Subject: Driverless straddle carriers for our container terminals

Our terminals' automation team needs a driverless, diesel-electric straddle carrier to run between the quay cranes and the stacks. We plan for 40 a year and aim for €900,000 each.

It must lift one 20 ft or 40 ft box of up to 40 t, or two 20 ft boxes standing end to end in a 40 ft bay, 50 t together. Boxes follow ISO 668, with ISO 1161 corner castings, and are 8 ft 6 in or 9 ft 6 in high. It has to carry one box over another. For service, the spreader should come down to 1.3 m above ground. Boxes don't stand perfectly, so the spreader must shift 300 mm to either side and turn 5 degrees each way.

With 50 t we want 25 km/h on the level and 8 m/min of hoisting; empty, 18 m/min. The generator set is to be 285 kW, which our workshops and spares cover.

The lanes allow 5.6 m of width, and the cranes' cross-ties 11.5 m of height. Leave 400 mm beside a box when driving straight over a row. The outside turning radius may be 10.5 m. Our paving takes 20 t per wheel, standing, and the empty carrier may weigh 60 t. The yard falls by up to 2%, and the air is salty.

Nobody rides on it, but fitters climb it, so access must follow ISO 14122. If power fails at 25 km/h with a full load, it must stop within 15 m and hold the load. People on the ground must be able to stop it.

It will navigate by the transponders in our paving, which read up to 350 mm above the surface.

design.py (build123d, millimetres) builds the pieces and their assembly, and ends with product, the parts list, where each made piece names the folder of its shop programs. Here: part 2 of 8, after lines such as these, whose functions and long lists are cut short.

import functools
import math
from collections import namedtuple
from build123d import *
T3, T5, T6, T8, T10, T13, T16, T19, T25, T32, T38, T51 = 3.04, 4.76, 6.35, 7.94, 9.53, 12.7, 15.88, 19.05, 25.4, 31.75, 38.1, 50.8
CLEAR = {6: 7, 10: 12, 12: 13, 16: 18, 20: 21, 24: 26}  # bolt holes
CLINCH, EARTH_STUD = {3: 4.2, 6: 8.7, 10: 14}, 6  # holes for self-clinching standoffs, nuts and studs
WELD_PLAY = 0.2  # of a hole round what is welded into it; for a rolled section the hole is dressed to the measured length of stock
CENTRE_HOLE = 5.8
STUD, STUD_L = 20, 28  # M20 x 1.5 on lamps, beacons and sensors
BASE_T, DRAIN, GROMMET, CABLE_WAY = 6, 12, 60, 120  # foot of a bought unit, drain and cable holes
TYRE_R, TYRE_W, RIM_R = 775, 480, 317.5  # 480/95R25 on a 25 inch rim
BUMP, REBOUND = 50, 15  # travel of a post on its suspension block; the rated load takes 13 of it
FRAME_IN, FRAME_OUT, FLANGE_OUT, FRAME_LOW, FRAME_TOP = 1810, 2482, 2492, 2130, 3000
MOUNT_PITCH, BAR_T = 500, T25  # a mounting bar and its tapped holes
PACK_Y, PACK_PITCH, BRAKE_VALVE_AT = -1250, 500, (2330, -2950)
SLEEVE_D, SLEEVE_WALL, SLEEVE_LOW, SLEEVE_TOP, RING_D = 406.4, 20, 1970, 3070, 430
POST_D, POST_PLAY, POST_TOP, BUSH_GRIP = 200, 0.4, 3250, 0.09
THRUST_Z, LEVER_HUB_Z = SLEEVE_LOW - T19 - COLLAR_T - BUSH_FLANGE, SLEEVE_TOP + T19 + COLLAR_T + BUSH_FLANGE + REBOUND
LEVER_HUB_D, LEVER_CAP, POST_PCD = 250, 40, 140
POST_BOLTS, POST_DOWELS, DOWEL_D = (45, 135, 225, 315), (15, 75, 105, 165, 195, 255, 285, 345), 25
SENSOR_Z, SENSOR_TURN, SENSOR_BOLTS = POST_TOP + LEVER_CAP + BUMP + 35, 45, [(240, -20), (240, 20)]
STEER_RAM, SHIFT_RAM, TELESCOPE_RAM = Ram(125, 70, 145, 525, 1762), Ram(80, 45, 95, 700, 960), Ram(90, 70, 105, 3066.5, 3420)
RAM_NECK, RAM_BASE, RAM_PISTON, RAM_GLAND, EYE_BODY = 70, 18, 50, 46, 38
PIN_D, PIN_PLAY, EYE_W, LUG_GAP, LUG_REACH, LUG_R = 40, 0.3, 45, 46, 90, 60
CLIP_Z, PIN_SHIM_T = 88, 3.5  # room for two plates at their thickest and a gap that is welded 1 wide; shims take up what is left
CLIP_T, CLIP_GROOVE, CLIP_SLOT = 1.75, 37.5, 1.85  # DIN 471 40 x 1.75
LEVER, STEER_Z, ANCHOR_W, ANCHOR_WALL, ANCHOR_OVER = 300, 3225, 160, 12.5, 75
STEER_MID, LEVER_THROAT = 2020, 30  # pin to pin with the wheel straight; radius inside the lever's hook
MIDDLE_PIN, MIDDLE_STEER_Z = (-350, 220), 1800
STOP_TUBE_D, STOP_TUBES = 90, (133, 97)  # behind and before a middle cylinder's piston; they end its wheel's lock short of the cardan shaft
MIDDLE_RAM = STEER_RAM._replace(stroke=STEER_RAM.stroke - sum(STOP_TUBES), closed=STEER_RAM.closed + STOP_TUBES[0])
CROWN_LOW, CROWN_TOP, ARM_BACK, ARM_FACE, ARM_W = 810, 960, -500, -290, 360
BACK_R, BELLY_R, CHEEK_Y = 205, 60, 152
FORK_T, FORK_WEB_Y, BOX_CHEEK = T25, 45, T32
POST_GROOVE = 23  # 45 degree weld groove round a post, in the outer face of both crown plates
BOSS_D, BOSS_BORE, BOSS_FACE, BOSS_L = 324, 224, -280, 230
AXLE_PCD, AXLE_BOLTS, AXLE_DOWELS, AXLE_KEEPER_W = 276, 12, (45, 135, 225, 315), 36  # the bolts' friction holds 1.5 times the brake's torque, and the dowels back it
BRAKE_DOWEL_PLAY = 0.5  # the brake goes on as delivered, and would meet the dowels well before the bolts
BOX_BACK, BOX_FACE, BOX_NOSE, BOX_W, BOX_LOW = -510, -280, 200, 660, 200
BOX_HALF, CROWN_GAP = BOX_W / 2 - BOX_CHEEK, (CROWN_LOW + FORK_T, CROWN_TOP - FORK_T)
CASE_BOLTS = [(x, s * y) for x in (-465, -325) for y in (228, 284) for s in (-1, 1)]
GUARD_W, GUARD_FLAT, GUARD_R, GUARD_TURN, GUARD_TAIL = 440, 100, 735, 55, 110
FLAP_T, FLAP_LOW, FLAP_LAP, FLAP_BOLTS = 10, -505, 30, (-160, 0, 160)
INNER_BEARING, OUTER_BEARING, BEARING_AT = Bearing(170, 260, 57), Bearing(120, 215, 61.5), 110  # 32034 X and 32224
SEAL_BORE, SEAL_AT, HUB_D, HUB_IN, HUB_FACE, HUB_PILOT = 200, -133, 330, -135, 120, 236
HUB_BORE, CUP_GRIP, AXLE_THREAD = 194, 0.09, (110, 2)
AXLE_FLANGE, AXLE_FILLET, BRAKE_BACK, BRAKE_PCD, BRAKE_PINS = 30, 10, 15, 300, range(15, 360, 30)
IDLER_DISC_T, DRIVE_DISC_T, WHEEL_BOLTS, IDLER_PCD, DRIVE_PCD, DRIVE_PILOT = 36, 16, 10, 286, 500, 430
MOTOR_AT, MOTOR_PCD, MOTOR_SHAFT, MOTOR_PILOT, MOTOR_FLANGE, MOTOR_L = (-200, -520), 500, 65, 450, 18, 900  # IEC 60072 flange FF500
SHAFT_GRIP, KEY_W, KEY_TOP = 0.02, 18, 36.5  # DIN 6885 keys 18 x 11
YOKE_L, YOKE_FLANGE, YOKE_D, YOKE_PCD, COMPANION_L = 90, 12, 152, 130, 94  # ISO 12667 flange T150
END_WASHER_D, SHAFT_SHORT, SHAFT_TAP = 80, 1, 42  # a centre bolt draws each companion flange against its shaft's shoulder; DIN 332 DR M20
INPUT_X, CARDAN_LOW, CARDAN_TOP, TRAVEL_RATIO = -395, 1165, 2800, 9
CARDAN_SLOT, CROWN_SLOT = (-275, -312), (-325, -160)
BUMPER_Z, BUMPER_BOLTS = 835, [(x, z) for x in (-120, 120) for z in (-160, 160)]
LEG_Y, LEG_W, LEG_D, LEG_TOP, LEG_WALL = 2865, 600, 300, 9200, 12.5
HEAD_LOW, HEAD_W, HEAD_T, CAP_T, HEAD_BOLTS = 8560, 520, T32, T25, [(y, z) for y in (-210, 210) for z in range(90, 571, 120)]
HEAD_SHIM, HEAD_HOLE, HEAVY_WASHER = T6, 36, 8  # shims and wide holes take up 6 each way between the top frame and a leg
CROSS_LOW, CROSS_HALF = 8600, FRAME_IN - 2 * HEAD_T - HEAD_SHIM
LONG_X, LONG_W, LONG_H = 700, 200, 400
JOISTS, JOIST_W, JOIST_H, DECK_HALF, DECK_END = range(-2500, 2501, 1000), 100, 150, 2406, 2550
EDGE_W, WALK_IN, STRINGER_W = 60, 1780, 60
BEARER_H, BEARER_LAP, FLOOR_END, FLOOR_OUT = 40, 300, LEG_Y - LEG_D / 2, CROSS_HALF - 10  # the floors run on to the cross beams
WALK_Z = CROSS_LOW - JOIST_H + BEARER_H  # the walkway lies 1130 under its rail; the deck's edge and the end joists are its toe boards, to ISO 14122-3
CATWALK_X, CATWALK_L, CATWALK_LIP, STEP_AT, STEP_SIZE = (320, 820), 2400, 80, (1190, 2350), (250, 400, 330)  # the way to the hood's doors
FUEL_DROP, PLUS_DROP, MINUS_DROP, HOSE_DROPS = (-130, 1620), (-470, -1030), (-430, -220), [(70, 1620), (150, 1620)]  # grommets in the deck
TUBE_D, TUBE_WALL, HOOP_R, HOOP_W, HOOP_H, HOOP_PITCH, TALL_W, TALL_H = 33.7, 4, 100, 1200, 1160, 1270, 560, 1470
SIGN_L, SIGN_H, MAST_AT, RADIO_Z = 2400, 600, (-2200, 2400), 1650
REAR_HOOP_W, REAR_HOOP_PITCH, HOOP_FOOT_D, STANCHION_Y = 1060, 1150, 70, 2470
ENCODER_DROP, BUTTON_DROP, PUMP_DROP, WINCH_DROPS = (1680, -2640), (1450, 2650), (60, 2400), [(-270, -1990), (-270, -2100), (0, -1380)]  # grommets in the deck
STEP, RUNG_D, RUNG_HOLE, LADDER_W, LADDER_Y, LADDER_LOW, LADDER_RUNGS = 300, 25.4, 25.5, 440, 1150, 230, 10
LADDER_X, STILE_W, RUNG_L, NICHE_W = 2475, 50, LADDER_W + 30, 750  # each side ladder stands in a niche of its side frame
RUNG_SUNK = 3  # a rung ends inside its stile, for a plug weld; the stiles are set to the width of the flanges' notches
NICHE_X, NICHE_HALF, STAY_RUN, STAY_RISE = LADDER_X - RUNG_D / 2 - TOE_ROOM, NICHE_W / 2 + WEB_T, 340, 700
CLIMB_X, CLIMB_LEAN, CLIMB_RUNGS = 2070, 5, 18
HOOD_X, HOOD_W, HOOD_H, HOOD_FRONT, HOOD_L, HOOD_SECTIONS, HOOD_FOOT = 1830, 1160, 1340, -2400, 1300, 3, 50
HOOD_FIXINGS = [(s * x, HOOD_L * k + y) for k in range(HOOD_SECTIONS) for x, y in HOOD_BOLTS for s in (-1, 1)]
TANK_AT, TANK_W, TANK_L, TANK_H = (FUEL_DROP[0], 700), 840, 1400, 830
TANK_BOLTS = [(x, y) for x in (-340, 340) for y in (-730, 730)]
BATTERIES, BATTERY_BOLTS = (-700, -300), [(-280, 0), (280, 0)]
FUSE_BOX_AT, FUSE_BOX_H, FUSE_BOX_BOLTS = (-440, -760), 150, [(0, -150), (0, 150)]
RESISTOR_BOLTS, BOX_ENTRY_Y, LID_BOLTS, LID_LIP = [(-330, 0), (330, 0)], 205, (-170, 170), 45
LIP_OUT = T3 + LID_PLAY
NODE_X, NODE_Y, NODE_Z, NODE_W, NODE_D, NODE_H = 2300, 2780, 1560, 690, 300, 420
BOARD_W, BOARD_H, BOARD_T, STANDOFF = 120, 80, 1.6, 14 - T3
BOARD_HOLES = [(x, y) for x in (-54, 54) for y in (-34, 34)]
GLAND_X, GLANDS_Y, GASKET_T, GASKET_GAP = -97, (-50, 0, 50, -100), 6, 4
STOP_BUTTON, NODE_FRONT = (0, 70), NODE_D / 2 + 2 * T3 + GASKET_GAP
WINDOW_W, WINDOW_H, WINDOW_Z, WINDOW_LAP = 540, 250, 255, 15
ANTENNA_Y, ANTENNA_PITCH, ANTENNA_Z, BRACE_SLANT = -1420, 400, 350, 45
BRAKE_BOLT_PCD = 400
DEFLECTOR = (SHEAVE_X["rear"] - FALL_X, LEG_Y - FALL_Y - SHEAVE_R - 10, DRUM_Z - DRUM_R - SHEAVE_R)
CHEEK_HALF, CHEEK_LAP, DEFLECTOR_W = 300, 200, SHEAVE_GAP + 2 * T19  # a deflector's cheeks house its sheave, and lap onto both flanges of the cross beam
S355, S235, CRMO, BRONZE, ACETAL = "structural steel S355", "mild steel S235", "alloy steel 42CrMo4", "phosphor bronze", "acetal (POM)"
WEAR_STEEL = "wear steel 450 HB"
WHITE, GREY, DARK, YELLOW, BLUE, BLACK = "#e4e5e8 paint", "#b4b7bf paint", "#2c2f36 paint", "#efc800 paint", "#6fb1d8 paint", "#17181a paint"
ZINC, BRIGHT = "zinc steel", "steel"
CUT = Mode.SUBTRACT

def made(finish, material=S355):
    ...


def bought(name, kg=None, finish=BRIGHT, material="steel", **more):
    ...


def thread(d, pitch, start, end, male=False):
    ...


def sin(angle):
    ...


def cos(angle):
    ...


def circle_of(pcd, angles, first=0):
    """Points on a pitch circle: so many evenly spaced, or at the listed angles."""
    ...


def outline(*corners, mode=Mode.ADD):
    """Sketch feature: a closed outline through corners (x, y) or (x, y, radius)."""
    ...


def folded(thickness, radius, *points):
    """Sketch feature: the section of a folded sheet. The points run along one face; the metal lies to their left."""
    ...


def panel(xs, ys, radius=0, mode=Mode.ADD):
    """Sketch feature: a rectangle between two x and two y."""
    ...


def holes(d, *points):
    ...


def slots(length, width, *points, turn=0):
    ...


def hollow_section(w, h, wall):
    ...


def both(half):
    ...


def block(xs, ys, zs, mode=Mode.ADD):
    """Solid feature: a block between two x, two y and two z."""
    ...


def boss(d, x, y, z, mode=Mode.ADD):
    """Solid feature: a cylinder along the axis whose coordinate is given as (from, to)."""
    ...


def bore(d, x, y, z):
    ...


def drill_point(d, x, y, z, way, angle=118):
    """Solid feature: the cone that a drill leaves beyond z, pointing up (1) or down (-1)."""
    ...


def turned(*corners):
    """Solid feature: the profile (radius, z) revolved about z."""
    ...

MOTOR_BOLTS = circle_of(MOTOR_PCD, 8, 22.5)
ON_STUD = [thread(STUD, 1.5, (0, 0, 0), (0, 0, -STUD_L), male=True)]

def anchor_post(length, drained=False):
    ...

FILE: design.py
@bought("safety contact bumper 400 x 470 x 295 on an aluminium back, two channels", 14, "#26272b plastic", "aluminium", threads=[thread(16, 2, (x, 0, z), (x, 32, z)) for x, z in BUMPER_BOLTS])
def make_contact_bumper():
    with BuildPart() as bumper:
        with BuildSketch():
            outline((-200, 0), (200, 0), (200, 200, 40), (130, 280, 40), (-130, 280, 40), (-200, 200, 40))
            with GridLocations(80, 0, 3, 1):
                panel(both(12), (260, 295), 8)  # ribs
        extrude(amount=235, both=True)
        for x, z in BUMPER_BOLTS:
            bore(16, x, (0, 32), z)
    return bumper.part


# ---------------------------------------------------------------- Ladders and rails


@made(GREY, S235)
def make_ladder_stile():
    with BuildPart() as stile:
        with BuildSketch(Plane.XZ):
            panel(both(STILE_W / 2), (0, STEP * LADDER_RUNGS + 150), 20)
            holes(RUNG_HOLE, *[(0, 60 + STEP * k) for k in range(LADDER_RUNGS)])
        extrude(amount=T10 / 2, both=True)
    return stile.part


@made(GREY, S235)
def make_ladder_rung():
    with BuildPart() as rung:
        with BuildSketch():
            Circle(RUNG_D / 2)
        extrude(amount=RUNG_L / 2 - RUNG_SUNK, both=True)
    return rung.part


@made(GREY, S235)
def make_diagonal_stay():
    """Braces a side ladder or the reader's hanger to the side frame's underside."""
    with BuildPart() as stay:
        with BuildSketch(Plane.XZ):
            outline((-20, 0), (20, 0), (20 - STAY_RUN, STAY_RISE), (-20 - STAY_RUN, STAY_RISE))
        extrude(amount=T10 / 2, both=True)
    return stay.part


@made(GREY, S235)
def make_long_stile():
    with BuildPart() as stile:
        with BuildSketch():
            hollow_section(30, 60, 3)
        extrude(amount=6000)
        for k in range(CLIMB_RUNGS):
            bore(RUNG_HOLE, both(15), 0, STEP * (k + 1.5))
    return stile.part


@made(GREY, S235)
def make_ladder_cleat():
    with BuildPart() as cleat:
        with BuildSketch(Plane.YZ):
            outline((0, 0), (0, 56), (-90, 56, 20), (-90, 0))
        extrude(amount=T10 / 2, both=True)
    return cleat.part


@bought("weld-on steel fall arrest rail 50 x 30 to EN 353-1, 6.2 m, with end stops", 22, GREY)
def make_fall_arrest_rail():
    with BuildPart() as rail:
        block(both(25), (-30, 0), (0, 6200))
        block(both(22), (-27, -3), (20, 6180), CUT)
        block(both(10), (-30, -3), (20, 6180), CUT)
    return rail.part


def hoop(width, height):
    with BuildPart() as rail:
        with BuildLine(Plane.XZ):
            FilletPolyline((-width / 2, 0), (-width / 2, height), (width / 2, height), (width / 2, 0), radius=HOOP_R)
        with BuildSketch():
            with Locations((-width / 2, 0)):
                Circle(TUBE_D / 2)
                holes(TUBE_D - 2 * TUBE_WALL)
        sweep()
    return rail.part


def rail_tube(length):
    with BuildPart() as tube:
        with BuildSketch():
            Circle(TUBE_D / 2)
            holes(TUBE_D - 2 * TUBE_WALL)
        extrude(amount=length / 2, both=True)
    return tube.part


@made(GREY, S235)
def make_deck_hoop():
    return hoop(HOOP_W, HOOP_H)


@made(GREY, S235)
def make_deck_knee_bar():
    return rail_tube(HOOP_W - TUBE_D)


@made(GREY, S235)
def make_rear_hoop():
    return hoop(REAR_HOOP_W, HOOP_H)


@made(GREY, S235)
def make_hoop_foot():
    with BuildPart() as foot:
        with BuildSketch():
            Circle(HOOP_FOOT_D / 2)
        extrude(amount=T8)
    return foot.part


@made(GREY, S235)
def make_rear_knee_bar():
    return rail_tube(REAR_HOOP_W - TUBE_D)


@made(GREY, S235)
def make_gate_stanchion():  # between the gate and the rear rail
    return rail_tube(HOOP_H)


@bought("ribbed tube plug for 33.7 x 4 tube", 0.01, "black plastic", "polyethylene")
def make_stanchion_plug():
    shank, head = TUBE_D / 2 - TUBE_WALL + 0.02, TUBE_D / 2
    with BuildPart() as plug:
        turned((0, -14), (shank - 1, -14), (shank, -12), (shank, 0), (head, 0), (head, 3), (head - 2, 5), (0, 5))
    return plug.part


@made(GREY, S235)
def make_end_hoop():
    return hoop(TALL_W, HOOP_H)


@made(WHITE)
def make_landing_hoop():
    return hoop(TALL_W, TALL_H)


@made(WHITE, S235)
def make_landing_knee_bar():
    return rail_tube(TALL_W - TUBE_D)


@made("#5b35a0 paint", S235)
def make_sign_plate():
    with BuildPart() as sign:
        with BuildSketch(Plane.YZ):
            RectangleRounded(SIGN_L, SIGN_H, 15)
        extrude(amount=T3)
    return sign.part


def square_tube(length, mitre=0):
    with BuildPart() as tube:
        with BuildSketch():
            hollow_section(40, 40, 4)
        extrude(amount=length / 2 + 40, both=True)
        split(bisect_by=Plane((0, 0, length / 2), z_dir=(0, sin(mitre), cos(mitre))), keep=Keep.BOTTOM)
        split(bisect_by=Plane((0, 0, -length / 2), z_dir=(0, sin(mitre), cos(mitre))), keep=Keep.TOP)
    return tube.part


@made(DARK, S235)
def make_hanger_upright():
    return square_tube(FRAME_LOW - ANTENNA_Z)


@made(DARK, S235)
def make_hanger_brace():
    return square_tube((ANTENNA_PITCH - 40) / cos(BRACE_SLANT), BRACE_SLANT)


@made(DARK, S235)
def make_hanger_plate():
    with BuildPart() as plate:
        with BuildSketch():
            RectangleRounded(200, ANTENNA_PITCH + 80, 20)
            holes(CLEAR[10], (-70, 0), (70, 0))
            holes(30, (70, 120))
        extrude(amount=-T10)
    return plate.part


@bought("ground transponder reader, 24 V, CAN", 9, "dark grey plastic", "PC", threads=[thread(10, 1.5, (x, 0, 0), (x, 0, -16)) for x in both(70)])
def make_transponder_reader():
    with BuildPart() as reader:
        with BuildSketch():
            RectangleRounded(360, 520, 30)
        extrude(amount=-70)
        for x in both(70):
            bore(10, x, 0, (-16, 0))
    return reader.part


# ---------------------------------------------------------------- Node box and power pack


@made(GREY, S235)
def make_node_box_shell():
    x, y = NODE_D / 2, NODE_W / 2
    with BuildPart() as shell:
        with BuildSketch():
            folded(T3, 4, (x, y), (-x, y), (-x, -y), (x, -y))
        extrude(amount=NODE_H)
        for z in LID_BOLTS:
            bore(CLEAR[6], x - 20, both(y), NODE_H / 2 + z)
        for u, v in BOARD_HOLES:
            bore(CLINCH[3], (-x, 0), u, NODE_H / 2 + v)
    return shell.part


def node_box_plate(*tapped):
    with BuildPart() as plate:
        with BuildSketch():
            panel((-NODE_D / 2 - 5, NODE_D / 2), both(NODE_W / 2))
            holes(STUD, *tapped)
        extrude(amount=T8)
    return plate.part


@made(GREY, S235)
def make_node_box_top():
    return node_box_plate(*[(GLAND_X, y) for y in GLANDS_Y])


@made(GREY, S235)
def make_node_box_bottom():
    return node_box_plate((GLAND_X, 0))


@made(GREY, S235)
def make_node_box_rim():  # the face that the door's gasket bears on
    with BuildPart() as rim:
        with BuildSketch(Plane.YZ):
            Rectangle(NODE_W - 1, NODE_H + 2 * T8)
            RectangleRounded(NODE_W - 60, NODE_H - 40, 15, mode=CUT)
        extrude(amount=T3)
    return rim.part


@made(GREY, S235)
def make_door_boss():  # blind, so that the door's bolts don't open the box to the weather
    with BuildPart() as stub:
        with BuildSketch():
            Circle(10)
        extrude(amount=18)
        bore(6, 0, 0, (0, 12))
    return stub.part


@bought("self-adhesive closed-cell EPDM foam strip 15 x 6", 0.03, "black rubber", "foam EPDM")
def make_door_gasket():  # squeezed by a third
    with BuildPart() as gasket:
        with BuildSketch(Plane.YZ):
            RectangleRounded(NODE_W - 20, NODE_H, 35)
            RectangleRounded(NODE_W - 50, NODE_H - 30, 20, mode=CUT)
        extrude(amount=-GASKET_T)
    return gasket.part


ENTRY_THREAD = [thread(STUD, 1.5, (0, 0, 0), (0, 0, -7), male=True)]


def entry_fitting(height, way):
    with BuildPart() as fitting:
        with BuildSketch():
            RegularPolygon(12, 6, major_radius=False)
        extrude(amount=height * 2 / 3)
        turned((0, -7), (STUD / 2, -7), (STUD / 2, 0), (11.5, 0), (11.5, height, 2.5), (0, height))
        bore(way, 0, 0, (-7, height))
    return fitting.part


@bought("brass cable gland M20 x 1.5, cable 7 to 13 mm, IP68", 0.047, "nickel-plated", "brass", threads=ENTRY_THREAD)
def make_cable_gland():
    return entry_fitting(24, 13)


@bought("brass breather and drain plug M20 x 1.5, IP66", 0.04, "nickel-plated", "brass", threads=ENTRY_THREAD)
def make_breather_plug():
    return entry_fitting(12, 3)


@made(GREY, S235)
def make_node_box_stay():
    with BuildPart() as stay:
        with BuildSketch(Plane.XZ):
            panel(both(NODE_D / 2 - 20), (0, FRAME_LOW - NODE_Z - NODE_H - T8))
            slots(180, 80, (0, 72))
        extrude(amount=T10 / 2, both=True)
    return stay.part


@made("#6d7078 paint", S235)
def make_node_box_door():
    x, y = NODE_FRONT, NODE_W / 2 + LIP_OUT
    with BuildPart() as door:
        with BuildSketch(Plane.XY.offset(-T8)):
            folded(T3, 4, (x - LID_LIP, -y), (x, -y), (x, y), (x - LID_LIP, y))
        extrude(amount=NODE_H + 2 * T8)
        for z in LID_BOLTS:
            bore(CLEAR[6], NODE_D / 2 - 20, both(y), NODE_H / 2 + z)
        bore(22.3, (0, x), *STOP_BUTTON)
        with BuildSketch(Plane.YZ):
            with Locations((0, WINDOW_Z)):
                RectangleRounded(WINDOW_W, WINDOW_H, 20)
        extrude(amount=x, mode=CUT)
    return door.part


@bought("toughened glass pane 570 x 280 x 3", 1.2, "clear", "glass")
def make_node_box_window():
    with BuildPart() as pane:
        with BuildSketch(Plane.YZ):
            RectangleRounded(WINDOW_W + 2 * WINDOW_LAP, WINDOW_H + 2 * WINDOW_LAP, 10)
        extrude(amount=-3)
    return pane.part


@bought("sealed one-piece emergency stop button 22 mm, 40 mm head, twist release, 2 NC, IP69K", 0.06, "red plastic", "PA6", threads=[thread(22, 1.5, (0, 0, 0), (0, 0, -13), male=True)])
def make_emergency_stop_button():
    with BuildPart() as button:
        turned((0, -47), (10, -47), (10, -13), (11, -13), (11, 0), (14.75, 0), (14.75, 11), (9, 11), (9, 20), (20, 20), (20, 39, 9), (0, 39))
    return button.part


@bought("ring nut M22 x 1.5 for a panel button", 0.004, "grey plastic", "PA6", threads=[thread(22, 1.5, (0, 0, 0), (0, 0, 6))])
def make_button_nut():
    with BuildPart() as nut:
        with BuildSketch():
            Circle(14.5)
            holes(22)
            holes(3, *circle_of(29, 6))
        extrude(amount=6)
    return nut.part


@made("green", "FR4")
def make_node_board():  # CAN node that switches the lamps of one side
    with BuildPart() as board:
        with BuildSketch():
            Rectangle(BOARD_W, BOARD_H)
            holes(3.2, *BOARD_HOLES)
        extrude(amount=BOARD_T)
    return board.part


@bought("blind steel standoff M3, 14 long, self-clinching in a 4.2 mm hole", 0.0012, ZINC, threads=[thread(3, 0.5, (0, 0, STANDOFF), (0, 0, STANDOFF - 6.5))])
def make_standoff():
    with BuildPart() as standoff:
        boss(CLINCH[3], 0, 0, (-T3, STANDOFF))
        bore(3, 0, 0, (STANDOFF - 8, STANDOFF))
    return standoff.part


PACK_BOLTS = [(x, y) for x in both(MOUNT_PITCH / 2) for y in both(PACK_PITCH / 2)]


@bought("hydraulic power pack 15 kW with a variable pump, 45 l/min at 180 bar to 160 l/min at 50 bar, tank, cooler, filter, accumulator, relief, 100 bar brake valves and CAN proportional valves", 330, WHITE)
def make_power_pack():
    with BuildPart() as pack:
        with BuildSketch():
            RectangleRounded(580, 600, 20)
            holes(CLEAR[16], *PACK_BOLTS)
        extrude(amount=16)
        with BuildSketch():
            RectangleRounded(420, 600, 25)
        extrude(amount=460)  # tank
        boss(260, -60, -150, (460, 900))  # pump motor
        boss(280, -60, -150, (820, 960))
        block((110, 230), (0, 290), (460, 900))  # oil cooler
        for z in range(500, 860, 40):
            block((215, 230), (30, 260), (z, z + 25), CUT)
        block((-200, -20), (60, 280), (460, 620))  # valve bank
        for y in (100, 170, 240):
            boss(45, -110, y, (620, 720))
        boss(110, 145, -220, (460, 760))  # accumulator
        boss(90, 145, -80, (460, 640))  # filter
    return pack.part


@bought("brake hose manifold with quick exhaust valve and test points, 100 bar", 22, DARK)
def make_brake_manifold():
    with BuildPart() as manifold:
        with BuildSketch():
            RectangleRounded(MOUNT_PITCH + 60, 110, 10)
            holes(CLEAR[16], *[(x, 0) for x in both(MOUNT_PITCH / 2)])
        extrude(amount=16)
        block(both(190), both(55), (16, 120))
        for x in (-120, 0, 120):
            boss(50, x, 0, (120, 170))
    return manifold.part


# ---------------------------------------------------------------- Wheel supports


def grooved(blank, z, way):
    """The blank with the groove for a post's full-penetration weld in its face at z, which looks up (1) or down (-1)."""
    r = (POST_D - POST_PLAY + WELD_PLAY) / 2
    with BuildPart() as plate:
        add(blank)
        add(Solid.make_cone(r + POST_GROOVE, r, POST_GROOVE, Plane((0, 0, z), z_dir=(0, 0, -way))), mode=CUT)
    return plate.part


def support_wrapper(radius, x, z):
    """One face of the one-sided fork: up the inside of the tyre and over it, round at the axle and at the post."""
    with BuildPart() as wrapper:
        with BuildSketch(Plane.XZ):
            folded(FORK_T, radius, (x, 0), (x, z), (0, z))
        extrude(amount=ARM_W / 2, both=True)
        boss(ARM_W, (x - FORK_T, x), 0, 0)
        boss(ARM_W, 0, 0, (z, z + FORK_T))
        bore(BOSS_D + WELD_PLAY, (x - FORK_T, x), 0, 0)
        bore(POST_D - POST_PLAY + WELD_PLAY, 0, 0, (z, z + FORK_T))
    return wrapper.part


def back_blank():
    return support_wrapper(BACK_R, ARM_BACK + FORK_T, CROWN_TOP - FORK_T)


def belly_blank():
    return support_wrapper(BELLY_R, ARM_FACE, CROWN_LOW)


@made(WHITE)
def make_support_back():
    return grooved(back_blank(), CROWN_TOP, 1)


@made(WHITE)
def make_support_belly():
    return grooved(belly_blank(), CROWN_LOW, -1)


def support_web(y, nose):
    """It stands on the axle boss, at y from the middle."""
    back, face, (low, top) = ARM_BACK + FORK_T, ARM_FACE - FORK_T, CROWN_GAP
    foot = math.sqrt(((BOSS_D + WELD_PLAY) / 2) ** 2 - (y - FORK_T / 2) ** 2)
    with BuildPart() as web:
        with BuildSketch(Plane.XZ):
            outline((back, foot), (face, foot), (face, low, BELLY_R + FORK_T - 1), (nose, low), (nose, top), (back, top, BACK_R + 1))
        extrude(amount=FORK_T / 2, both=True)
    return web.part


@made(WHITE)
def make_support_cheek():
    return support_web(CHEEK_Y, 80)


@made(WHITE)
def make_support_web():  # from the axle boss to the post; it backs the belly's bend
    return support_web(FORK_WEB_Y, -95)


@made(WHITE)
def make_axle_boss():
    with BuildPart() as tube:
        with BuildSketch():
            Circle(BOSS_D / 2)
            holes(BOSS_BORE)
        extrude(amount=-BOSS_L)
        for x, y in circle_of(AXLE_PCD, AXLE_BOLTS):
            bore(24, x, y, (-46, 0))
        for x, y in circle_of(AXLE_PCD, AXLE_DOWELS):
            bore(DOWEL_D, x, y, (-28, 0))
            drill_point(DOWEL_D - 0.5, x, y, -28, -1)
    return tube.part


@made(WHITE)
def make_boss_cap():
    with BuildPart() as cap:
        with BuildSketch():
            Circle(AXLE_PCD / 2)
        extrude(amount=T5)
    return cap.part


@made("chrome", CRMO)
def make_steering_post():
    with BuildPart() as post:
        with BuildSketch():
            Circle((POST_D - POST_PLAY) / 2)
        extrude(amount=TYRE_R + CROWN_LOW - POST_TOP)
        for x, y in circle_of(POST_PCD, POST_BOLTS):
            bore(24, x, y, (-52, 0))
        for x, y in circle_of(POST_PCD, POST_DOWELS):
            bore(DOWEL_D, x, y, (-36, 0))
            drill_point(DOWEL_D - 0.5, x, y, -36, -1)
        bore(10, 0, 0, (-20, 0))
    return post.part


@made(WHITE)
def make_drive_cheek():
    with BuildPart() as cheek:
        with BuildSketch(Plane.XZ):
            outline((BOX_BACK, BOX_LOW + T25), (BOX_FACE, BOX_LOW + T25), (BOX_FACE, CROWN_LOW - 24, 60), (BOX_NOSE, CROWN_LOW - 24), (BOX_NOSE, CROWN_TOP), (BOX_BACK, CROWN_TOP))
        extrude(amount=BOX_CHEEK / 2, both=True)
    return cheek.part


def crown_blank():
    with BuildPart() as plate:
        with BuildSketch():
            panel((BOX_BACK + FORK_T, BOX_NOSE), both(BOX_HALF))
            holes(POST_D - POST_PLAY + WELD_PLAY)
            slots(300, 240, CROWN_SLOT)  # for the cardan shaft
        extrude(amount=FORK_T)
    return plate.part


@made(WHITE)
def make_drive_crown_plate():
    """The upper plate on the right, and turned over the lower one on the left."""
    return grooved(crown_blank(), FORK_T, 1)


@made(WHITE)
def make_mirrored_crown_plate():
    return grooved(crown_blank(), 0, -1)


@made(WHITE)
def make_drive_crown_web():  # from the back plate to the post
    with BuildPart() as web:
        with BuildSketch(Plane.XZ):
            panel((BOX_BACK + FORK_T, (POST_PLAY - POST_D) / 2), CROWN_GAP)
        extrude(amount=FORK_T / 2, both=True)
    return web.part


@made(WHITE)
def make_drive_knee_plate():  # carries the inner plate on through the crown
    with BuildPart() as plate:
        with BuildSketch(Plane.YZ):
            panel((FORK_T / 2, BOX_HALF), CROWN_GAP)
        extrude(amount=-FORK_T)
    return plate.part


@made(WHITE)
def make_drive_back_plate():
    with BuildPart() as plate:
        with BuildSketch(Plane.YZ):
            panel(both(BOX_HALF), (BOX_LOW + T25, CROWN_TOP))
            slots(320, 230, (0, 410), turn=90)  # hand hole at the lower cardan joint
        extrude(amount=FORK_T)
    return plate.part


@made(WHITE)
def make_drive_inner_plate():  # the cardan shaft swings into its notch at full lock
    with BuildPart() as plate:
        with BuildSketch(Plane.YZ):
            panel(both(BOX_HALF), (BOX_LOW + T25, CROWN_LOW))
            panel((-215, -30), (530, CROWN_TOP), 80, mode=CUT)
        extrude(amount=-FORK_T)
    return plate.part


@made(WHITE)
def make_drive_base_plate():
    with BuildPart() as plate:
        with BuildSketch():
            panel((BOX_BACK, BOX_FACE), both(BOX_W / 2 + 12))
            holes(YOKE_D + 8, (INPUT_X, 0))
            holes(24, *CASE_BOLTS)
        extrude(amount=T25)
    return plate.part


def guard_line(turn):
    """The corner and the end of a mudguard's outer face."""
    tangent = GUARD_R * sin(turn / 2) / cos(turn / 2)
    corner = Vector(GUARD_FLAT + tangent, CROWN_LOW)
    return corner, corner + Vector(cos(turn), -sin(turn)) * (tangent + GUARD_TAIL)


def flap_seat(turn):
    """Where a flap is bolted to the mudguard: z out of the guard, y down along it."""
    end = guard_line(turn)[1]
    return Pos(0, end.X, end.Y) * Rot(-turn, 0, 0) * Pos(0, -FLAP_LAP, 0)


def mudguard(turn, flaps):
    corner, end = guard_line(turn)
    with BuildPart() as guard:
        with BuildSketch(Plane.YZ):
            folded(T6, GUARD_R - T6, (end.X, end.Y), (corner.X, corner.Y), (-corner.X, corner.Y), (-end.X, end.Y))
        extrude(amount=GUARD_W / 2, both=True)
        with Locations(*[Rot(0, 0, a) * flap_seat(turn) * Pos(x, 0, 0) for a in flaps for x in FLAP_BOLTS]):
            Cylinder(CLINCH[10] / 2, 4 * T6, mode=CUT)
        if 0 not in flaps:
            fillet(guard.edges().filter_by(lambda e: abs(e.length - T6) < 0.01).sort_by(Axis.Y)[-2:], 70)
    return guard.part


@made(WHITE, S235)
def make_idler_mudguard():
    return mudguard(GUARD_TURN, [180])


@made(WHITE, S235)
def make_drive_mudguard():
    return mudguard(90, [0, 180])

@made("black rubber", "rubber EPDM")
def make_long_flap():
    end, down = guard_line(GUARD_TURN)[1], Vector(cos(GUARD_TURN), -sin(GUARD_TURN))
    start, knee = end - down * 2 * FLAP_LAP, end + down * 110
    with BuildPart() as flap:
        with BuildSketch(Plane.YZ):
            folded(FLAP_T, 300, (start.X, start.Y), (knee.X, knee.Y), (knee.X, FLAP_LOW))
        extrude(amount=GUARD_W / 2, both=True)
        with Locations(*[flap_seat(GUARD_TURN) * Pos(x, 0, 0) for x in FLAP_BOLTS]):
            Cylinder(CLEAR[10] / 2, 4 * FLAP_T, mode=CUT)
    return flap.part


@made("black rubber", "rubber EPDM")
def make_short_flap():
    with BuildPart() as flap:
        with BuildSketch():
            panel(both(GUARD_W / 2), (-FLAP_LAP, guard_line(90)[1].Y + FLAP_LAP - FLAP_LOW), 10)
            holes(CLEAR[10], *[(x, 0) for x in FLAP_BOLTS])
        extrude(amount=FLAP_T)
    return flap.part


@made(DARK, S235)
def make_flap_strip():
    with BuildPart() as strip:
        with BuildSketch():
            RectangleRounded(GUARD_W, 40, 5)
            holes(CLEAR[10], *[(x, 0) for x in FLAP_BOLTS])
        extrude(amount=T3)
    return strip.part


@bought("laminated rubber and steel suspension block 356 x 201 bore, 189 free, 5.5 kN/mm, with a steel stop sleeve that bears from 358 kN", 34, "black rubber", "steel and rubber")
def make_suspension_block():
    """The chamfer of its bore clears the toe of the post's weld."""
    height, layers, inner = THRUST_Z - TYRE_R - CROWN_TOP, 4, POST_D / 2 + 0.5
    pitch, under_cap = (height - 10) / layers, height - 10
    with BuildPart() as stack:
        waves = [p for k in range(layers) for p in ((178, k * pitch), (178, k * pitch + 10), (164, k * pitch + 5 + pitch / 2, 15))]
        turned((inner, 12), (inner + 12, 0), *waves, (178, under_cap), (178, height), (inner, height), (inner, under_cap), (inner + 10, under_cap), (inner + 10, under_cap - BUMP), (inner, under_cap - BUMP))
    return stack.part


# ---------------------------------------------------------------- Steering


@made(WHITE)
def make_lever_hub():
    inner, outer, low = POST_D / 2, LEVER_HUB_D / 2, LEVER_HUB_Z - POST_TOP
    with BuildPart() as hub:
        turned((25, 0), (inner + 0.5, 0), (inner + 0.5, low + 2), (inner + 2.5, low), (outer - 1, low), (outer, low + 1), (outer, LEVER_CAP - 4), (outer - 4, LEVER_CAP), (25, LEVER_CAP))
        for x, y in circle_of(POST_PCD, POST_BOLTS):
            bore(CLEAR[24], x, y, (0, LEVER_CAP))
        for x, y in circle_of(POST_PCD, POST_DOWELS):
            bore(DOWEL_D, x, y, (0, LEVER_CAP))
    return hub.part


@made(ZINC, S235)
def make_dowel_keeper():  # under the hub's bolts, so that the dowels can't work out
    with BuildPart() as keeper:
        with BuildSketch():
            Circle(POST_D / 2)
            holes(50)
            holes(CLEAR[24], *circle_of(POST_PCD, POST_BOLTS))
        extrude(amount=T3)
    return keeper.part


@made(WHITE)
def make_steering_lever():
    """Hooked, so that the rod passes beside it at full lock."""
    throat, tip = LUG_R - LEVER, -LUG_R - LEVER
    with BuildPart() as lever:
        with BuildSketch() as plate:
            outline((0, 0), (-120, -72, 10), (-LEVER, 48), (tip, 0), (tip, 125, 110), (50, 170, 30))
            with Locations((-LEVER, 0)):
                Circle(LUG_R)
            fillet(plate.vertices().sort_by_distance((throat, 0, 0))[0], LEVER_THROAT)
            holes(LEVER_HUB_D + WELD_PLAY)
            holes(PIN_D, (-LEVER, 0))
        extrude(amount=T19 / 2, both=True)
    return lever.part


@made(WHITE)
def make_steering_stand():
    return anchor_post(MIDDLE_STEER_Z + ANCHOR_OVER - TYRE_R - CROWN_TOP, drained=True)


@made(WHITE, S235)
def make_encoder_bracket():
    height = SENSOR_Z - SLEEVE_TOP - T19
    with BuildPart() as bracket:
        with BuildSketch(Plane.XZ):
            folded(T5, 6, (-40, height), (200, height), (200, 0), (265, 0))
        extrude(amount=40, both=True)
        bore(CLEAR[STUD], 0, 0, (height, height + T5))
        for x, y in SENSOR_BOLTS:
            bore(CLEAR[10], x, y, (0, T5))
    return bracket.part


@bought("touchless absolute angle encoder with a through bore for a rod magnet, two channels, 24 V, CAN, M20 nose", 0.2, "black plastic", "aluminium", threads=ON_STUD)
def make_steering_encoder():
    with BuildPart() as encoder:
        turned((7.5, -STUD_L), (STUD / 2, -STUD_L), (STUD / 2, 0), (29, 0), (29, 40, 4), (7.5, 40))
    return encoder.part


@bought("rod magnet 12 mm in a stainless sheath for a touchless encoder, M10 stud with locking patch", 0.16, "stainless steel", "stainless steel", threads=[thread(10, 1.5, (0, 0, 0), (0, 0, -14), male=True)])
def make_position_magnet():
    """It slides through the encoder as the suspension works."""
    top = SENSOR_Z + T5 + REBOUND + 25 - POST_TOP
    with BuildPart() as magnet:
        turned((0, -14), (5, -14), (5, 0), (12, 0), (12, 15), (6, 15), (6, top, 2), (0, top))
    return magnet.part


def ram_eye(x, way):
    """An eye whose spherical bearing stands proud on both sides."""
    boss(2 * PIN_D + 10, x, 0, both(EYE_BODY / 2))
    block((x, x + way * (RAM_NECK + 1)), both(28), both(EYE_BODY / 2))
    boss(PIN_D + 10, x, 0, both(EYE_W / 2))
    bore(PIN_D, x, 0, both(EYE_W / 2))


def ram_ports(ram):
    return RAM_NECK + 34, RAM_NECK + RAM_BASE + RAM_PISTON + ram.stroke


def ram_barrel(ram):
    """The base pin stands along z at the origin; the rod leaves toward +x."""
    floor = RAM_NECK + RAM_BASE
    gland = floor + RAM_PISTON + ram.stroke
    with BuildPart() as barrel:
        boss(ram.tube, (RAM_NECK, gland + RAM_GLAND), 0, 0)
        for x in ram_ports(ram):
            boss(30, x, 0, (0, ram.tube / 2 + 12))
        bore(ram.bore, (floor, gland), 0, 0)
        bore(ram.rod + 0.2, (gland, gland + RAM_GLAND), 0, 0)
        ram_eye(0, 1)
    return barrel.part


def ram_rod(ram):
    """The rod's pin stands along z at the origin; the piston lies toward -x."""
    tail = RAM_NECK + RAM_BASE - ram.closed
    with BuildPart() as rod:
        boss(ram.bore - 0.2, (tail, tail + RAM_PISTON), 0, 0)
        boss(ram.rod, (tail, -RAM_NECK), 0, 0)
        ram_eye(0, -1)
    return rod.part


STEER_CYLINDER = "hydraulic cylinder 125/70 x 525, long rod, spherical eyes for 40 mm pins, 180 bar, with load-holding valves, the piston side relieved at 120 bar"


@bought(STEER_CYLINDER, 32, DARK)
def make_steering_barrel():
    return ram_barrel(STEER_RAM)


@bought(STEER_CYLINDER, 54, "chrome")
def make_steering_rod():
    return ram_rod(STEER_RAM)


MIDDLE_CYLINDER = "hydraulic cylinder 125/70 x 295 between stop tubes, long rod, spherical eyes for 40 mm pins, 180 bar, with load-holding valves, the piston side relieved at 120 bar"


@bought(MIDDLE_CYLINDER, 32, DARK)
def make_middle_steering_barrel():
    return ram_barrel(STEER_RAM)


@bought(MIDDLE_CYLINDER, 62, "chrome")
def make_middle_steering_rod():
    tail = RAM_NECK + RAM_BASE - MIDDLE_RAM.closed
    with BuildPart() as rod:
        add(ram_rod(STEER_RAM))
        boss(STOP_TUBE_D, (tail, tail + RAM_PISTON + sum(STOP_TUBES)), 0, 0)
    return rod.part


@made(ZINC, CRMO)
def make_cylinder_pin():
    r, groove, end = (PIN_D - PIN_PLAY) / 2, CLIP_GROOVE / 2, -CLIP_Z - 8
    with BuildPart() as pin:
        turned((0, end), (r - 1, end), (r, end + 1), (r, -CLIP_Z - CLIP_SLOT), (groove, -CLIP_Z - CLIP_SLOT), (groove, -CLIP_Z), (r, -CLIP_Z), (r, -2), (r - 0.5, -2), (r - 0.5, 0), (25, 0), (25, 7), (24, 8), (0, 8))
    return pin.part


@bought("shaft circlip DIN 471 40 x 1.75, groove 37.5 x 1.85", 0.006, "blackened spring steel", "spring steel", flexible=True)
def make_circlip():
    with BuildPart() as ring:
        with BuildSketch():
            with Locations((0, 0.9)):
                Circle(CLIP_GROOVE / 2 + 3.5)
            panel(both(7.8), (-24.5, -12), 2)
            holes(CLIP_GROOVE)
            panel(both(2.8), (-30, 0), mode=CUT)
            holes(2.5, (-5.3, -21.6), (5.3, -21.6))
        extrude(amount=-CLIP_T)
    return ring.part


def shim_pack(thickness):
    with BuildPart() as shim:
        with BuildSketch():
            Circle(25)
            holes(PIN_D + 0.1)
        extrude(amount=thickness)
    return shim.part


@bought("shim washers DIN 988 40 x 50, made up to 3.5 or to suit the fork", 0.02, "stainless steel", "stainless steel")
def make_pin_shim():
    return shim_pack(PIN_SHIM_T)


@bought("shim washers DIN 988 40 x 50, made up to 4.5 or to suit the fork", 0.025, "stainless steel", "stainless steel")
def make_elbow_shim():
    return shim_pack(PIN_SHIM_T + LUG_GAP - EYE_W)


# ---------------------------------------------------------------- Idler hubs


@made(BRIGHT, CRMO)
def make_stub_axle():
    """z runs outward from the wheel's middle plane. M110 x 2 for the KM 22 nut."""
    pilot, flange, seal, back = BOSS_BORE / 2 - 0.5, BOSS_D / 2 - 0.5, SEAL_BORE / 2, BOSS_FACE + AXLE_FLANGE
    root, seat = INNER_BEARING.bore / 2, OUTER_BEARING.bore / 2
    with BuildPart() as axle:
        turned((0, BOSS_FACE - 20), (pilot - 2, BOSS_FACE - 20), (pilot, BOSS_FACE - 18), (pilot, BOSS_FACE), (flange, BOSS_FACE), (flange, back), (seal, back, AXLE_FILLET),
               (seal, -BEARING_AT - 4), (seal - 2, -BEARING_AT), (root, -BEARING_AT, 2.5), (root, INNER_BEARING.width - BEARING_AT + 3), (seat, BEARING_AT - OUTER_BEARING.width - 3, 30),
               (seat, BEARING_AT - 6), (seat - 1, BEARING_AT - 4), (53, BEARING_AT - 4),
               (53, BEARING_AT + 2), (AXLE_THREAD[0] / 2, BEARING_AT + 2), (AXLE_THREAD[0] / 2, BEARING_AT + 26), (53, BEARING_AT + 28), (0, BEARING_AT + 28))
        for x, y in circle_of(AXLE_PCD, AXLE_BOLTS):
            bore(CLEAR[24], x, y, (BOSS_FACE, back))
        for x, y in circle_of(AXLE_PCD, AXLE_DOWELS):
            bore(DOWEL_D, x, y, (BOSS_FACE, back))
        drill_point(CENTRE_HOLE, 0, 0, BEARING_AT + 28, -1, 60)
    return axle.part


@made(BLACK)
def make_idler_hub():  # turned from tube within the lathe's swing
    (big_seat, big_shoulder), (seat, shoulder) = (((b.outside - CUP_GRIP) / 2, BEARING_AT - b.width) for b in (INNER_BEARING, OUTER_BEARING))
    outer, pilot, end = HUB_D / 2, HUB_PILOT / 2 - 0.5, HUB_FACE + 14
    with BuildPart() as hub:
        turned((big_seat + 1, HUB_IN), (outer - 1, HUB_IN), (outer, HUB_IN + 1), (outer, HUB_FACE - 1), (outer - 1, HUB_FACE), (pilot, HUB_FACE), (pilot, end - 1), (pilot - 1, end),
               (seat + 1, end), (seat, end - 1), (seat, shoulder), (HUB_BORE / 2, shoulder), (HUB_BORE / 2, 30 - big_shoulder), (big_seat - 13, 10 - big_shoulder),
               (big_seat - 13, -big_shoulder), (big_seat, -big_shoulder), (big_seat, HUB_IN + 1))
        for x, y in circle_of(IDLER_PCD, WHEEL_BOLTS):
            bore(24, x, y, (HUB_FACE - 46, HUB_FACE))
        for x, y in circle_of(BRAKE_PCD, BRAKE_PINS):
            bore(16, x, y, (HUB_IN, HUB_IN + 24))
            drill_point(15.5, x, y, HUB_IN + 24, 1)
    return hub.part


TAPER_BEARING = "taper roller bearing 32224, 120 x 215 x 61.5"
BIG_TAPER_BEARING = "taper roller bearing 32034 X, 170 x 260 x 57"


@bought(TAPER_BEARING, 6.2)
def make_hub_bearing_cone():
    r = OUTER_BEARING.bore / 2
    with BuildPart() as cone:
        turned((r, 3), (r + 3, 0), (82, 0), (82, 6), (97, 11.5), (86, 56), (r, 58))
    return cone.part


@bought(TAPER_BEARING, 3.0)
def make_hub_bearing_cup():
    r, width = OUTER_BEARING.outside / 2, OUTER_BEARING.width
    with BuildPart() as cup:
        turned((97.1, 11.5), (r, 11.5), (r, width - 2.5), (r - 2.5, width), (86.1, width), (86.1, 56))
    return cup.part


@bought(BIG_TAPER_BEARING, 7.4)
def make_inner_bearing_cone():
    r = INNER_BEARING.bore / 2
    with BuildPart() as cone:
        turned((r, 3), (r + 3, 0), (107, 0), (107, 8), (122, 14), (111, 54), (r, INNER_BEARING.width))
    return cone.part


@bought(BIG_TAPER_BEARING, 3.1)
def make_inner_bearing_cup():
    r, width = INNER_BEARING.outside / 2, INNER_BEARING.width
    with BuildPart() as cup:
        turned((122.1, 14), (r, 14), (r, width - 2.5), (r - 2.5, width), (111.1, width), (111.1, 54))
    return cup.part


@bought("cassette shaft seal 200 x 260 x 15", 0.7, "black rubber", "rubber NBR")
def make_hub_seal():
    inner, outer = SEAL_BORE / 2, INNER_BEARING.outside / 2
    with BuildPart() as seal:
        turned((inner, 0), (outer, 0), (outer, 15), (outer - 8, 15), (outer - 8, 5), (inner + 6, 5), (inner + 6, 13), (inner, 13))
    return seal.part


@bought("self-locking shaft nut KM 22, M110 x 2", 1.0, threads=[thread(110, 2, (0, 0, 0), (0, 0, 19))])
def make_axle_nut():
    with BuildPart() as nut:
        with BuildSketch():
            Circle(72.5)
            holes(110)
            with PolarLocations(72.5, 4):
                Rectangle(10, 12, mode=CUT)
        extrude(amount=19)
    return nut.part


@made(BLACK)
def make_hub_cap():
    r = OUTER_BEARING.outside / 2
    with BuildPart() as cap:
        turned((0, 14), (98, 14), (98, -14), (r - 1, -14), (r, -12), (r, 0), (113, 0), (113, 12), (103, 22), (0, 22))
    return cap.part


WET_BRAKE = "spring-applied wet multi-disc wheel brake, 40000 N m, released and modulated by 100 bar"


@bought(WET_BRAKE, 78, GREY)
def make_wheel_brake_housing():
    back, inner = BOSS_FACE + AXLE_FLANGE, SEAL_BORE / 2 + AXLE_FILLET + 1
    with BuildPart() as housing:
        turned((inner, back), (244, back), (250, back + 6), (250, HUB_IN + 11), (246, HUB_IN + 15), (HUB_D / 2 + 1, HUB_IN + 15),
               (HUB_D / 2 + 1, HUB_IN + 0.5), (231, HUB_IN + 0.5), (231, -200.5), (180, -200.5), (180, back + BRAKE_BACK), (inner, back + BRAKE_BACK))
        for d, angles in ((CLEAR[24], AXLE_BOLTS), (DOWEL_D + BRAKE_DOWEL_PLAY, AXLE_DOWELS)):
            for x, y in circle_of(AXLE_PCD, angles):
                bore(d, x, y, (back, back + BRAKE_BACK))
    return housing.part


@made("blackened steel", WEAR_STEEL)
def make_axle_dowel_keeper():  # the washer of three bolts, so that the dowel between them can't work out into the brake
    pitch = 360 / AXLE_BOLTS
    with BuildPart() as keeper:
        with BuildSketch():
            with BuildLine(mode=Mode.PRIVATE):
                arc = CenterArc((0, 0), AXLE_PCD / 2, -pitch, 2 * pitch)
            SlotArc(arc, AXLE_KEEPER_W)
            holes(CLEAR[24], *circle_of(AXLE_PCD, (-pitch, 0, pitch)))
        extrude(amount=T3)
    return keeper.part


@bought(WET_BRAKE, 44)
def make_wheel_brake_discs():
    with BuildPart() as discs:
        turned((141, -200), (230, -200), (230, HUB_IN), (141, HUB_IN))
        for x, y in circle_of(BRAKE_PCD, BRAKE_PINS):
            boss(15.5, x, y, (HUB_IN, HUB_IN + 20))  # drive pins, onto which the hub slides
        for x, y in circle_of(AXLE_PCD, AXLE_BOLTS):
            bore(54, x, y, (-200, HUB_IN))  # for the socket of the axle's bolts
    return discs.part


def rim(pilot, pcd, disc):
    seat, inner = RIM_R, RIM_R - 12
    with BuildPart() as wheel:
        turned((inner, -190), (364, -190), (368, -186), (368, -170), (seat, -170), (seat, 170), (368, 170), (368, 186), (364, 190), (330, 190), (330, 205), (inner, 205),
               (inner, HUB_FACE + disc), (pilot / 2, HUB_FACE + disc), (pilot / 2, HUB_FACE), (inner, HUB_FACE))
        for x, y in circle_of(pcd, WHEEL_BOLTS):
            bore(CLEAR[24], x, y, (HUB_FACE, HUB_FACE + disc))
    return wheel.part


def tyre():
    half, bead = TYRE_W / 2, RIM_R + 0.3
    grooves = [p for z in (-110, 0, 110) for p in ((TYRE_R, z - 9), (TYRE_R - 18, z - 6), (TYRE_R - 18, z + 6), (TYRE_R, z + 9))]
    with BuildPart() as carcass:
        turned((bead, -170), (372, -170), (385, -205), (540, -half - 4, 300), (TYRE_R, -half + 20, 70), *grooves, (TYRE_R, half - 20, 70), (540, half + 4, 300), (385, 205), (372, 170),
               (bead, 170), (bead, 125), (405, 125), (405, 185), (700, 185), (700, -185), (405, -185), (405, -125), (bead, -125))
    return carcass.part


IDLER_WHEEL, DRIVE_WHEEL = (f"wheel: port tyre 480/95R25 on a 13.00-25 rim, disc {disc} thick, 10 holes on {pcd}" for disc, pcd in ((IDLER_DISC_T, IDLER_PCD), (DRIVE_DISC_T, DRIVE_PCD)))


@bought(IDLER_WHEEL, 179, BLACK)
def make_idler_rim():
    return rim(HUB_PILOT, IDLER_PCD, IDLER_DISC_T)


@bought(IDLER_WHEEL, 290, "black rubber", "rubber NR")
def make_idler_tyre():
    return tyre()


@bought(DRIVE_WHEEL, 128, BLACK)
def make_drive_rim():
    return rim(DRIVE_PILOT + 1, DRIVE_PCD, DRIVE_DISC_T)


@bought(DRIVE_WHEEL, 290, "black rubber", "rubber NR")
def make_drive_tyre():
    return tyre()


# ---------------------------------------------------------------- Travel drive


def keys(zs):
    """Solid feature: two parallel keys, opposite each other on a shaft along z."""
    block(both(KEY_TOP), both(KEY_W / 2), zs)


def keyed_bore():
    """Sketch: the bore of a hub that is pressed onto such a shaft."""
    with BuildSketch(mode=Mode.PRIVATE) as section:
        Circle((MOTOR_SHAFT - SHAFT_GRIP) / 2)
        Rectangle(2 * KEY_TOP + 0.8, KEY_W + 0.04)
    return section.sketch


def flange_seat(face, way):
    """Solid feature: the shoulder and the tapped end of a shaft whose companion flange has its face at z, and its hub above (1) or below (-1)."""
    end, shoulder = face + way * SHAFT_SHORT, face + way * COMPANION_L
    boss(END_WASHER_D, 0, 0, (shoulder, shoulder + way * 5))
    bore(END_WASHER_D, 0, 0, (face, end))
    bore(20, 0, 0, (end, end + way * SHAFT_TAP))


def centre_thread(face, way):
    return [thread(20, 2.5, (0, 0, face + way * SHAFT_SHORT), (0, 0, face + way * (SHAFT_SHORT + SHAFT_TAP)))]


INPUT_END, MOTOR_END = CARDAN_LOW - TYRE_R - YOKE_L, -110
WHEEL_GEAR = f"bevel and planetary wheel gearbox {TRAVEL_RATIO}:1, 45000 N m, with taper roller bearings and spring-applied wet parking brake of 25000 N m"


@bought(WHEEL_GEAR, 330, GREY, "ductile iron")
def make_wheel_gearbox_case():
    with BuildPart() as case:
        boss(380, (BOX_BACK, BOX_FACE), 0, 0)
        fillet(case.edges().filter_by(GeomType.CIRCLE).sort_by(Axis.X)[0], 50)
        block((BOX_BACK + 10, BOX_FACE), both(175), (0, BOX_LOW - 26))
        block((BOX_BACK, BOX_FACE), both(BOX_W / 2), (BOX_LOW - 26, BOX_LOW))
        boss(340, (BOX_FACE, BOX_FACE + 20), 0, 0)
        boss(460, (BOX_FACE + 20, -130), 0, 0)  # parking brake
        boss(300, (-130, 60), 0, 0)  # spindle
        boss(350, (-60, 0), 0, 0)
        bore(92, (-440, 60), 0, 0)
        bore(MOTOR_SHAFT + 0.2, INPUT_X, 0, (0, BOX_LOW))
        bore(111, INPUT_X, 0, (59.8, 120.2))
        for x, y in CASE_BOLTS:
            bore(CLEAR[24], x, y, (BOX_LOW - 26, BOX_LOW))
    return case.part


@bought(WHEEL_GEAR, 240, WHITE, "ductile iron", threads=[thread(24, 3, (x, y, HUB_FACE), (x, y, HUB_FACE - 36)) for x, y in circle_of(DRIVE_PCD, WHEEL_BOLTS)])
def make_wheel_gearbox_hub():
    r = DRIVE_PILOT / 2
    with BuildPart() as hub:
        turned((0, -435), (45, -435), (45, 61), (150.3, 61), (150.3, 0.2), (175.3, 0.2), (175.3, -60.2), (150.3, -60.2), (150.3, -125), (r, -125), (r, HUB_FACE - 36), (280, HUB_FACE - 36),
               (280, HUB_FACE), (r, HUB_FACE), (r, 215, 12), (150, 215), (130, 236), (50, 236), (45, 226), (0, 226))
        for x, y in circle_of(DRIVE_PCD, WHEEL_BOLTS):
            bore(24, x, y, (HUB_FACE - 36, HUB_FACE))
        for x, y in circle_of(360, 16):
            boss(22, x, y, (215, 226))
    return hub.part


@bought(WHEEL_GEAR, 10, threads=centre_thread(INPUT_END, -1))
def make_wheel_gearbox_input():
    with BuildPart() as pinion:
        boss(MOTOR_SHAFT, 0, 0, (46, INPUT_END))
        keys((INPUT_END - 92, INPUT_END - 2))
        boss(110, 0, 0, (60, 120))
        flange_seat(INPUT_END, -1)
    return pinion.part


def motor_stator(braked):
    """Flange on z = 0, shaft toward -z."""
    with BuildPart() as stator:
        turned((0, -5), (MOTOR_PILOT / 2, -5), (MOTOR_PILOT / 2, 0), (275, 0), (275, MOTOR_FLANGE), (185, MOTOR_FLANGE), (185, 120), (215, 150), (215, MOTOR_L), (0, MOTOR_L))
        with BuildSketch(Plane.XY.offset(170)):
            with PolarLocations(225, 20):
                Rectangle(36, 10)
        extrude(amount=560)  # cooling fins
        block((200, 340), both(130), (170, 420))  # terminal box
        if not braked:
            turned((0, MOTOR_L), (215, MOTOR_L), (215, 730), (228, 730), (228, 1040, 60), (0, 1040))  # fan and encoder cowl
        bore(262, 0, 0, (179.8, 720.2))
        bore(MOTOR_SHAFT + 0.2, 0, 0, (-5, MOTOR_L))
        for x, y in MOTOR_BOLTS:
            bore(CLEAR[16], x, y, (0, MOTOR_FLANGE))
        for x, y in circle_of(BRAKE_BOLT_PCD, 4, 45) * braked:
            bore(16, x, y, (MOTOR_L - 26, MOTOR_L))
    return stator.part


def motor_rotor(tail):
    with BuildPart() as rotor:
        boss(MOTOR_SHAFT, 0, 0, (MOTOR_END, MOTOR_L + tail))
        boss(260, 0, 0, (180, 720))
        keys((MOTOR_END + 2, MOTOR_END + 92))
        if tail > 0:
            keys((MOTOR_L + 6, MOTOR_L + tail - 1))
    return rotor.part


TRAVEL_MOTOR = "inverter-duty induction gear motor 110 kW, 460 V, 2200 N m at 470 to 950 rpm after its helical stage of 3.15, flange FF500, with encoder and fan"


@bought(TRAVEL_MOTOR, 490, BLUE, "cast iron")
def make_travel_motor_stator():
    return motor_stator(False)


@bought(TRAVEL_MOTOR, 220, threads=centre_thread(MOTOR_END, 1))
def make_travel_motor_rotor():
    with BuildPart() as rotor:
        add(motor_rotor(-20))
        flange_seat(MOTOR_END, 1)
    return rotor.part


CARDAN = "telescopic cardan shaft, 6500 N m, 35 degree joints, with cross-serrated flange yokes T150"
YOKE_BOLTS = circle_of(YOKE_PCD, 4, 45)


def cardan_fork():
    """Two ears for a cross pin along x, on a hub toward +z."""
    root = YOKE_L - YOKE_FLANGE
    boss(100, 0, 0, (60, root))
    for xs in ((42, 64), (-64, -42)):
        boss(48, xs, 0, 0)
        block(xs, both(24), (0, root))
    bore(30.2, both(64), 0, 0)


@bought(CARDAN, 3.5, BLACK)
def make_cardan_yoke():
    with BuildPart() as yoke:
        cardan_fork()
        with BuildSketch(Plane.XY.offset(YOKE_L)):
            Circle(YOKE_D / 2)
            holes(CLEAR[12], *YOKE_BOLTS)
        extrude(amount=-YOKE_FLANGE)
        for d, depth in ((END_WASHER_D + 8, 14), (52, 27)):  # hollow over the centre bolt
            bore(d, 0, 0, (YOKE_L - depth, YOKE_L))
    return yoke.part


@bought("cross-serrated companion flange T150 for a 65 mm keyed shaft", 4.5, BLACK, threads=[thread(12, 1.75, (x, y, 0), (x, y, 16)) for x, y in YOKE_BOLTS])
def make_companion_flange():  # pressed onto its shaft on the bench
    with BuildPart() as flange:
        turned((0, 0), (YOKE_D / 2, 0), (YOKE_D / 2, 16), (54, 16), (52, 18), (52, COMPANION_L), (0, COMPANION_L))
        extrude(keyed_bore(), COMPANION_L, mode=CUT)
        for x, y in YOKE_BOLTS:
            bore(12, x, y, (0, 16))
    return flange.part


@made("blackened steel", WEAR_STEEL)
def make_shaft_end_washer():
    with BuildPart() as washer:
        with BuildSketch():
            Circle(END_WASHER_D / 2)
            holes(CLEAR[20])
        extrude(amount=T13)
    return washer.part


@bought(CARDAN, 1.5)
def make_cardan_cross():
    with BuildPart() as cross:
        block(both(22), both(22), both(20))
        for d, half in ((30, 64), (36, 41.9)):
            boss(d, both(half), 0, 0)
            boss(d, 0, both(half), 0)
    return cross.part


@bought(CARDAN, 20, BLACK)
def make_cardan_tube():
    with BuildPart() as tube:
        cardan_fork()
        boss(80, 0, 0, (75, 1300))
        block(both(24.1), both(24.1), (900, 1300), CUT)
    return tube.part


@bought(CARDAN, 14, BLACK)
def make_cardan_spline():
    with BuildPart() as spline:
        cardan_fork()
        block(both(24), both(24), (75, 720))
    return spline.part


# ---------------------------------------------------------------- Top frame


def box_beam(w, h, wall, length):
    with BuildPart() as beam:
        with BuildSketch():
            hollow_section(w, h, wall)
        extrude(amount=length / 2, both=True)
    return beam.part


@made(WHITE)
def make_cross_beam():
    return box_beam(LEG_TOP - CROSS_LOW, LEG_D, 16, 2 * CROSS_HALF)


@made(WHITE)
def make_cross_beam_end():
    """At erection it lands on the end of the leg's guide."""
    top = LEG_TOP - HEAD_LOW
    with BuildPart() as plate:
        with BuildSketch(Plane.YZ):
            outline((-HEAD_W / 2, 0, 30), (HEAD_W / 2, 0, 30), (HEAD_W / 2, top + 20, 30), (0, top + 230, 90), (-HEAD_W / 2, top + 20, 30))
            holes(HEAD_HOLE, *HEAD_BOLTS)
            holes(80, (0, top + 100))  # lifting eye
        extrude(amount=HEAD_T)
    return plate.part


@made(ZINC, S235)
def make_head_shim():  # its gauge is chosen at erection to fill the gap
    with BuildPart() as shim:
        with BuildSketch(Plane.YZ):
            panel(both(HEAD_W / 2), (0, LEG_TOP - HEAD_LOW), 30)
            holes(HEAD_HOLE, *HEAD_BOLTS)
        extrude(amount=HEAD_SHIM)
    return shim.part


@made(DARK)
def make_long_beam():
    return box_beam(LONG_W, LONG_H, 16, 2 * LEG_Y - LEG_D)


@made(DARK)
def make_deck_joist():
    return box_beam(JOIST_H, JOIST_W, 8, 2 * DECK_HALF)


@made(DARK)
def make_inner_deck_joist():
    return box_beam(JOIST_H, JOIST_W, 8, DECK_HALF + WALK_IN)


@made(DARK)
def make_walkway_bearer():
    return box_beam(BEARER_H, JOIST_W, 5, DECK_HALF - WALK_IN + BEARER_LAP)


@made(DARK)
def make_deck_stringer():  # under the radiator and the power pack
    return box_beam(STRINGER_W, STRINGER_W, 5, JOISTS.step - JOIST_W)


@made("#3c4460 paint")
def make_deck_edge():
    with BuildPart() as edge:
        add(box_beam(EDGE_W, JOIST_H, 4, 2 * DECK_END))
        for _, y in HOOD_FIXINGS[::2]:  # room for the hood's nuts, and drains
            bore(CLEAR[24], 0, both(JOIST_H), HOOD_FRONT + y)
    return edge.part


@made(GREY, S235)
def make_walkway_plate():
    length = DECK_END - JOIST_W
    with BuildPart() as plate:
        with BuildSketch(Plane.XZ):
            folded(T5, 6, (WALK_IN, CROSS_LOW - WALK_Z), (WALK_IN, 0), (DECK_HALF, 0))
        extrude(amount=-length)
        with BuildSketch():
            with Locations(*[((WALK_IN + DECK_HALF) / 2, length / 2 + y) for y in (-1120, -375, 375, 1120)]):
                SlotOverall(420, 18)  # drains
        extrude(amount=T5, mode=CUT)
    return plate.part


@made(GREY, S235)
def make_catwalk():  # on the right long beam, inside the rope's duct
    near, far = CATWALK_X
    with BuildPart() as plate:
        with BuildSketch(Plane.XZ):
            folded(T6, 10, (near + T6, -CATWALK_LIP), (near + T6, 0), (far, 0))
        extrude(amount=CATWALK_L)
    return plate.part


@made(GREY, S235)
def make_deck_step():  # leads over a deflector's housing
    tread, width, height = STEP_SIZE
    with BuildPart() as step:
        with BuildSketch(Plane.YZ):
            folded(T5, 6, (width / 2, 0), (width / 2, height), (-width / 2, height), (-width / 2, 0))
        extrude(amount=tread / 2, both=True)
    return step.part


CENTRE_DROPS = [FUEL_DROP, MINUS_DROP, PUMP_DROP, *HOSE_DROPS]
FLOOR_FIXINGS = [(u + x, v + y) for (u, v), bolts in ((TANK_AT, TANK_BOLTS), *[((0, at), BATTERY_BOLTS) for at in BATTERIES], (FUSE_BOX_AT, FUSE_BOX_BOLTS)) for x, y in bolts]


def floor_plate(xs, ys, drops=(), fixings=()):
    with BuildPart() as plate:
        with BuildSketch():
            panel(xs, ys)
            for s in (-1, 1):  # round the deflectors' cheeks and the rear cross beam's end plates
                panel([s * DEFLECTOR[0] + x for x in both(DEFLECTOR_W / 2 + 12)], (FLOOR_END - 165, LEG_Y), 10, CUT)
                panel((s * FLOOR_OUT, s * DECK_HALF), (LEG_Y - HEAD_W / 2 - 10, LEG_Y), mode=CUT)
            for d, points in ((GROMMET, drops), (CLINCH[10], fixings)):
                for point in points:
                    holes(d, point)
        extrude(amount=T5)
    return plate.part


@made(GREY, S235)
def make_centre_floor():
    return floor_plate(both(LONG_X - LONG_W / 2 - 20), (JOISTS[1] + 550, FLOOR_END), CENTRE_DROPS, FLOOR_FIXINGS)
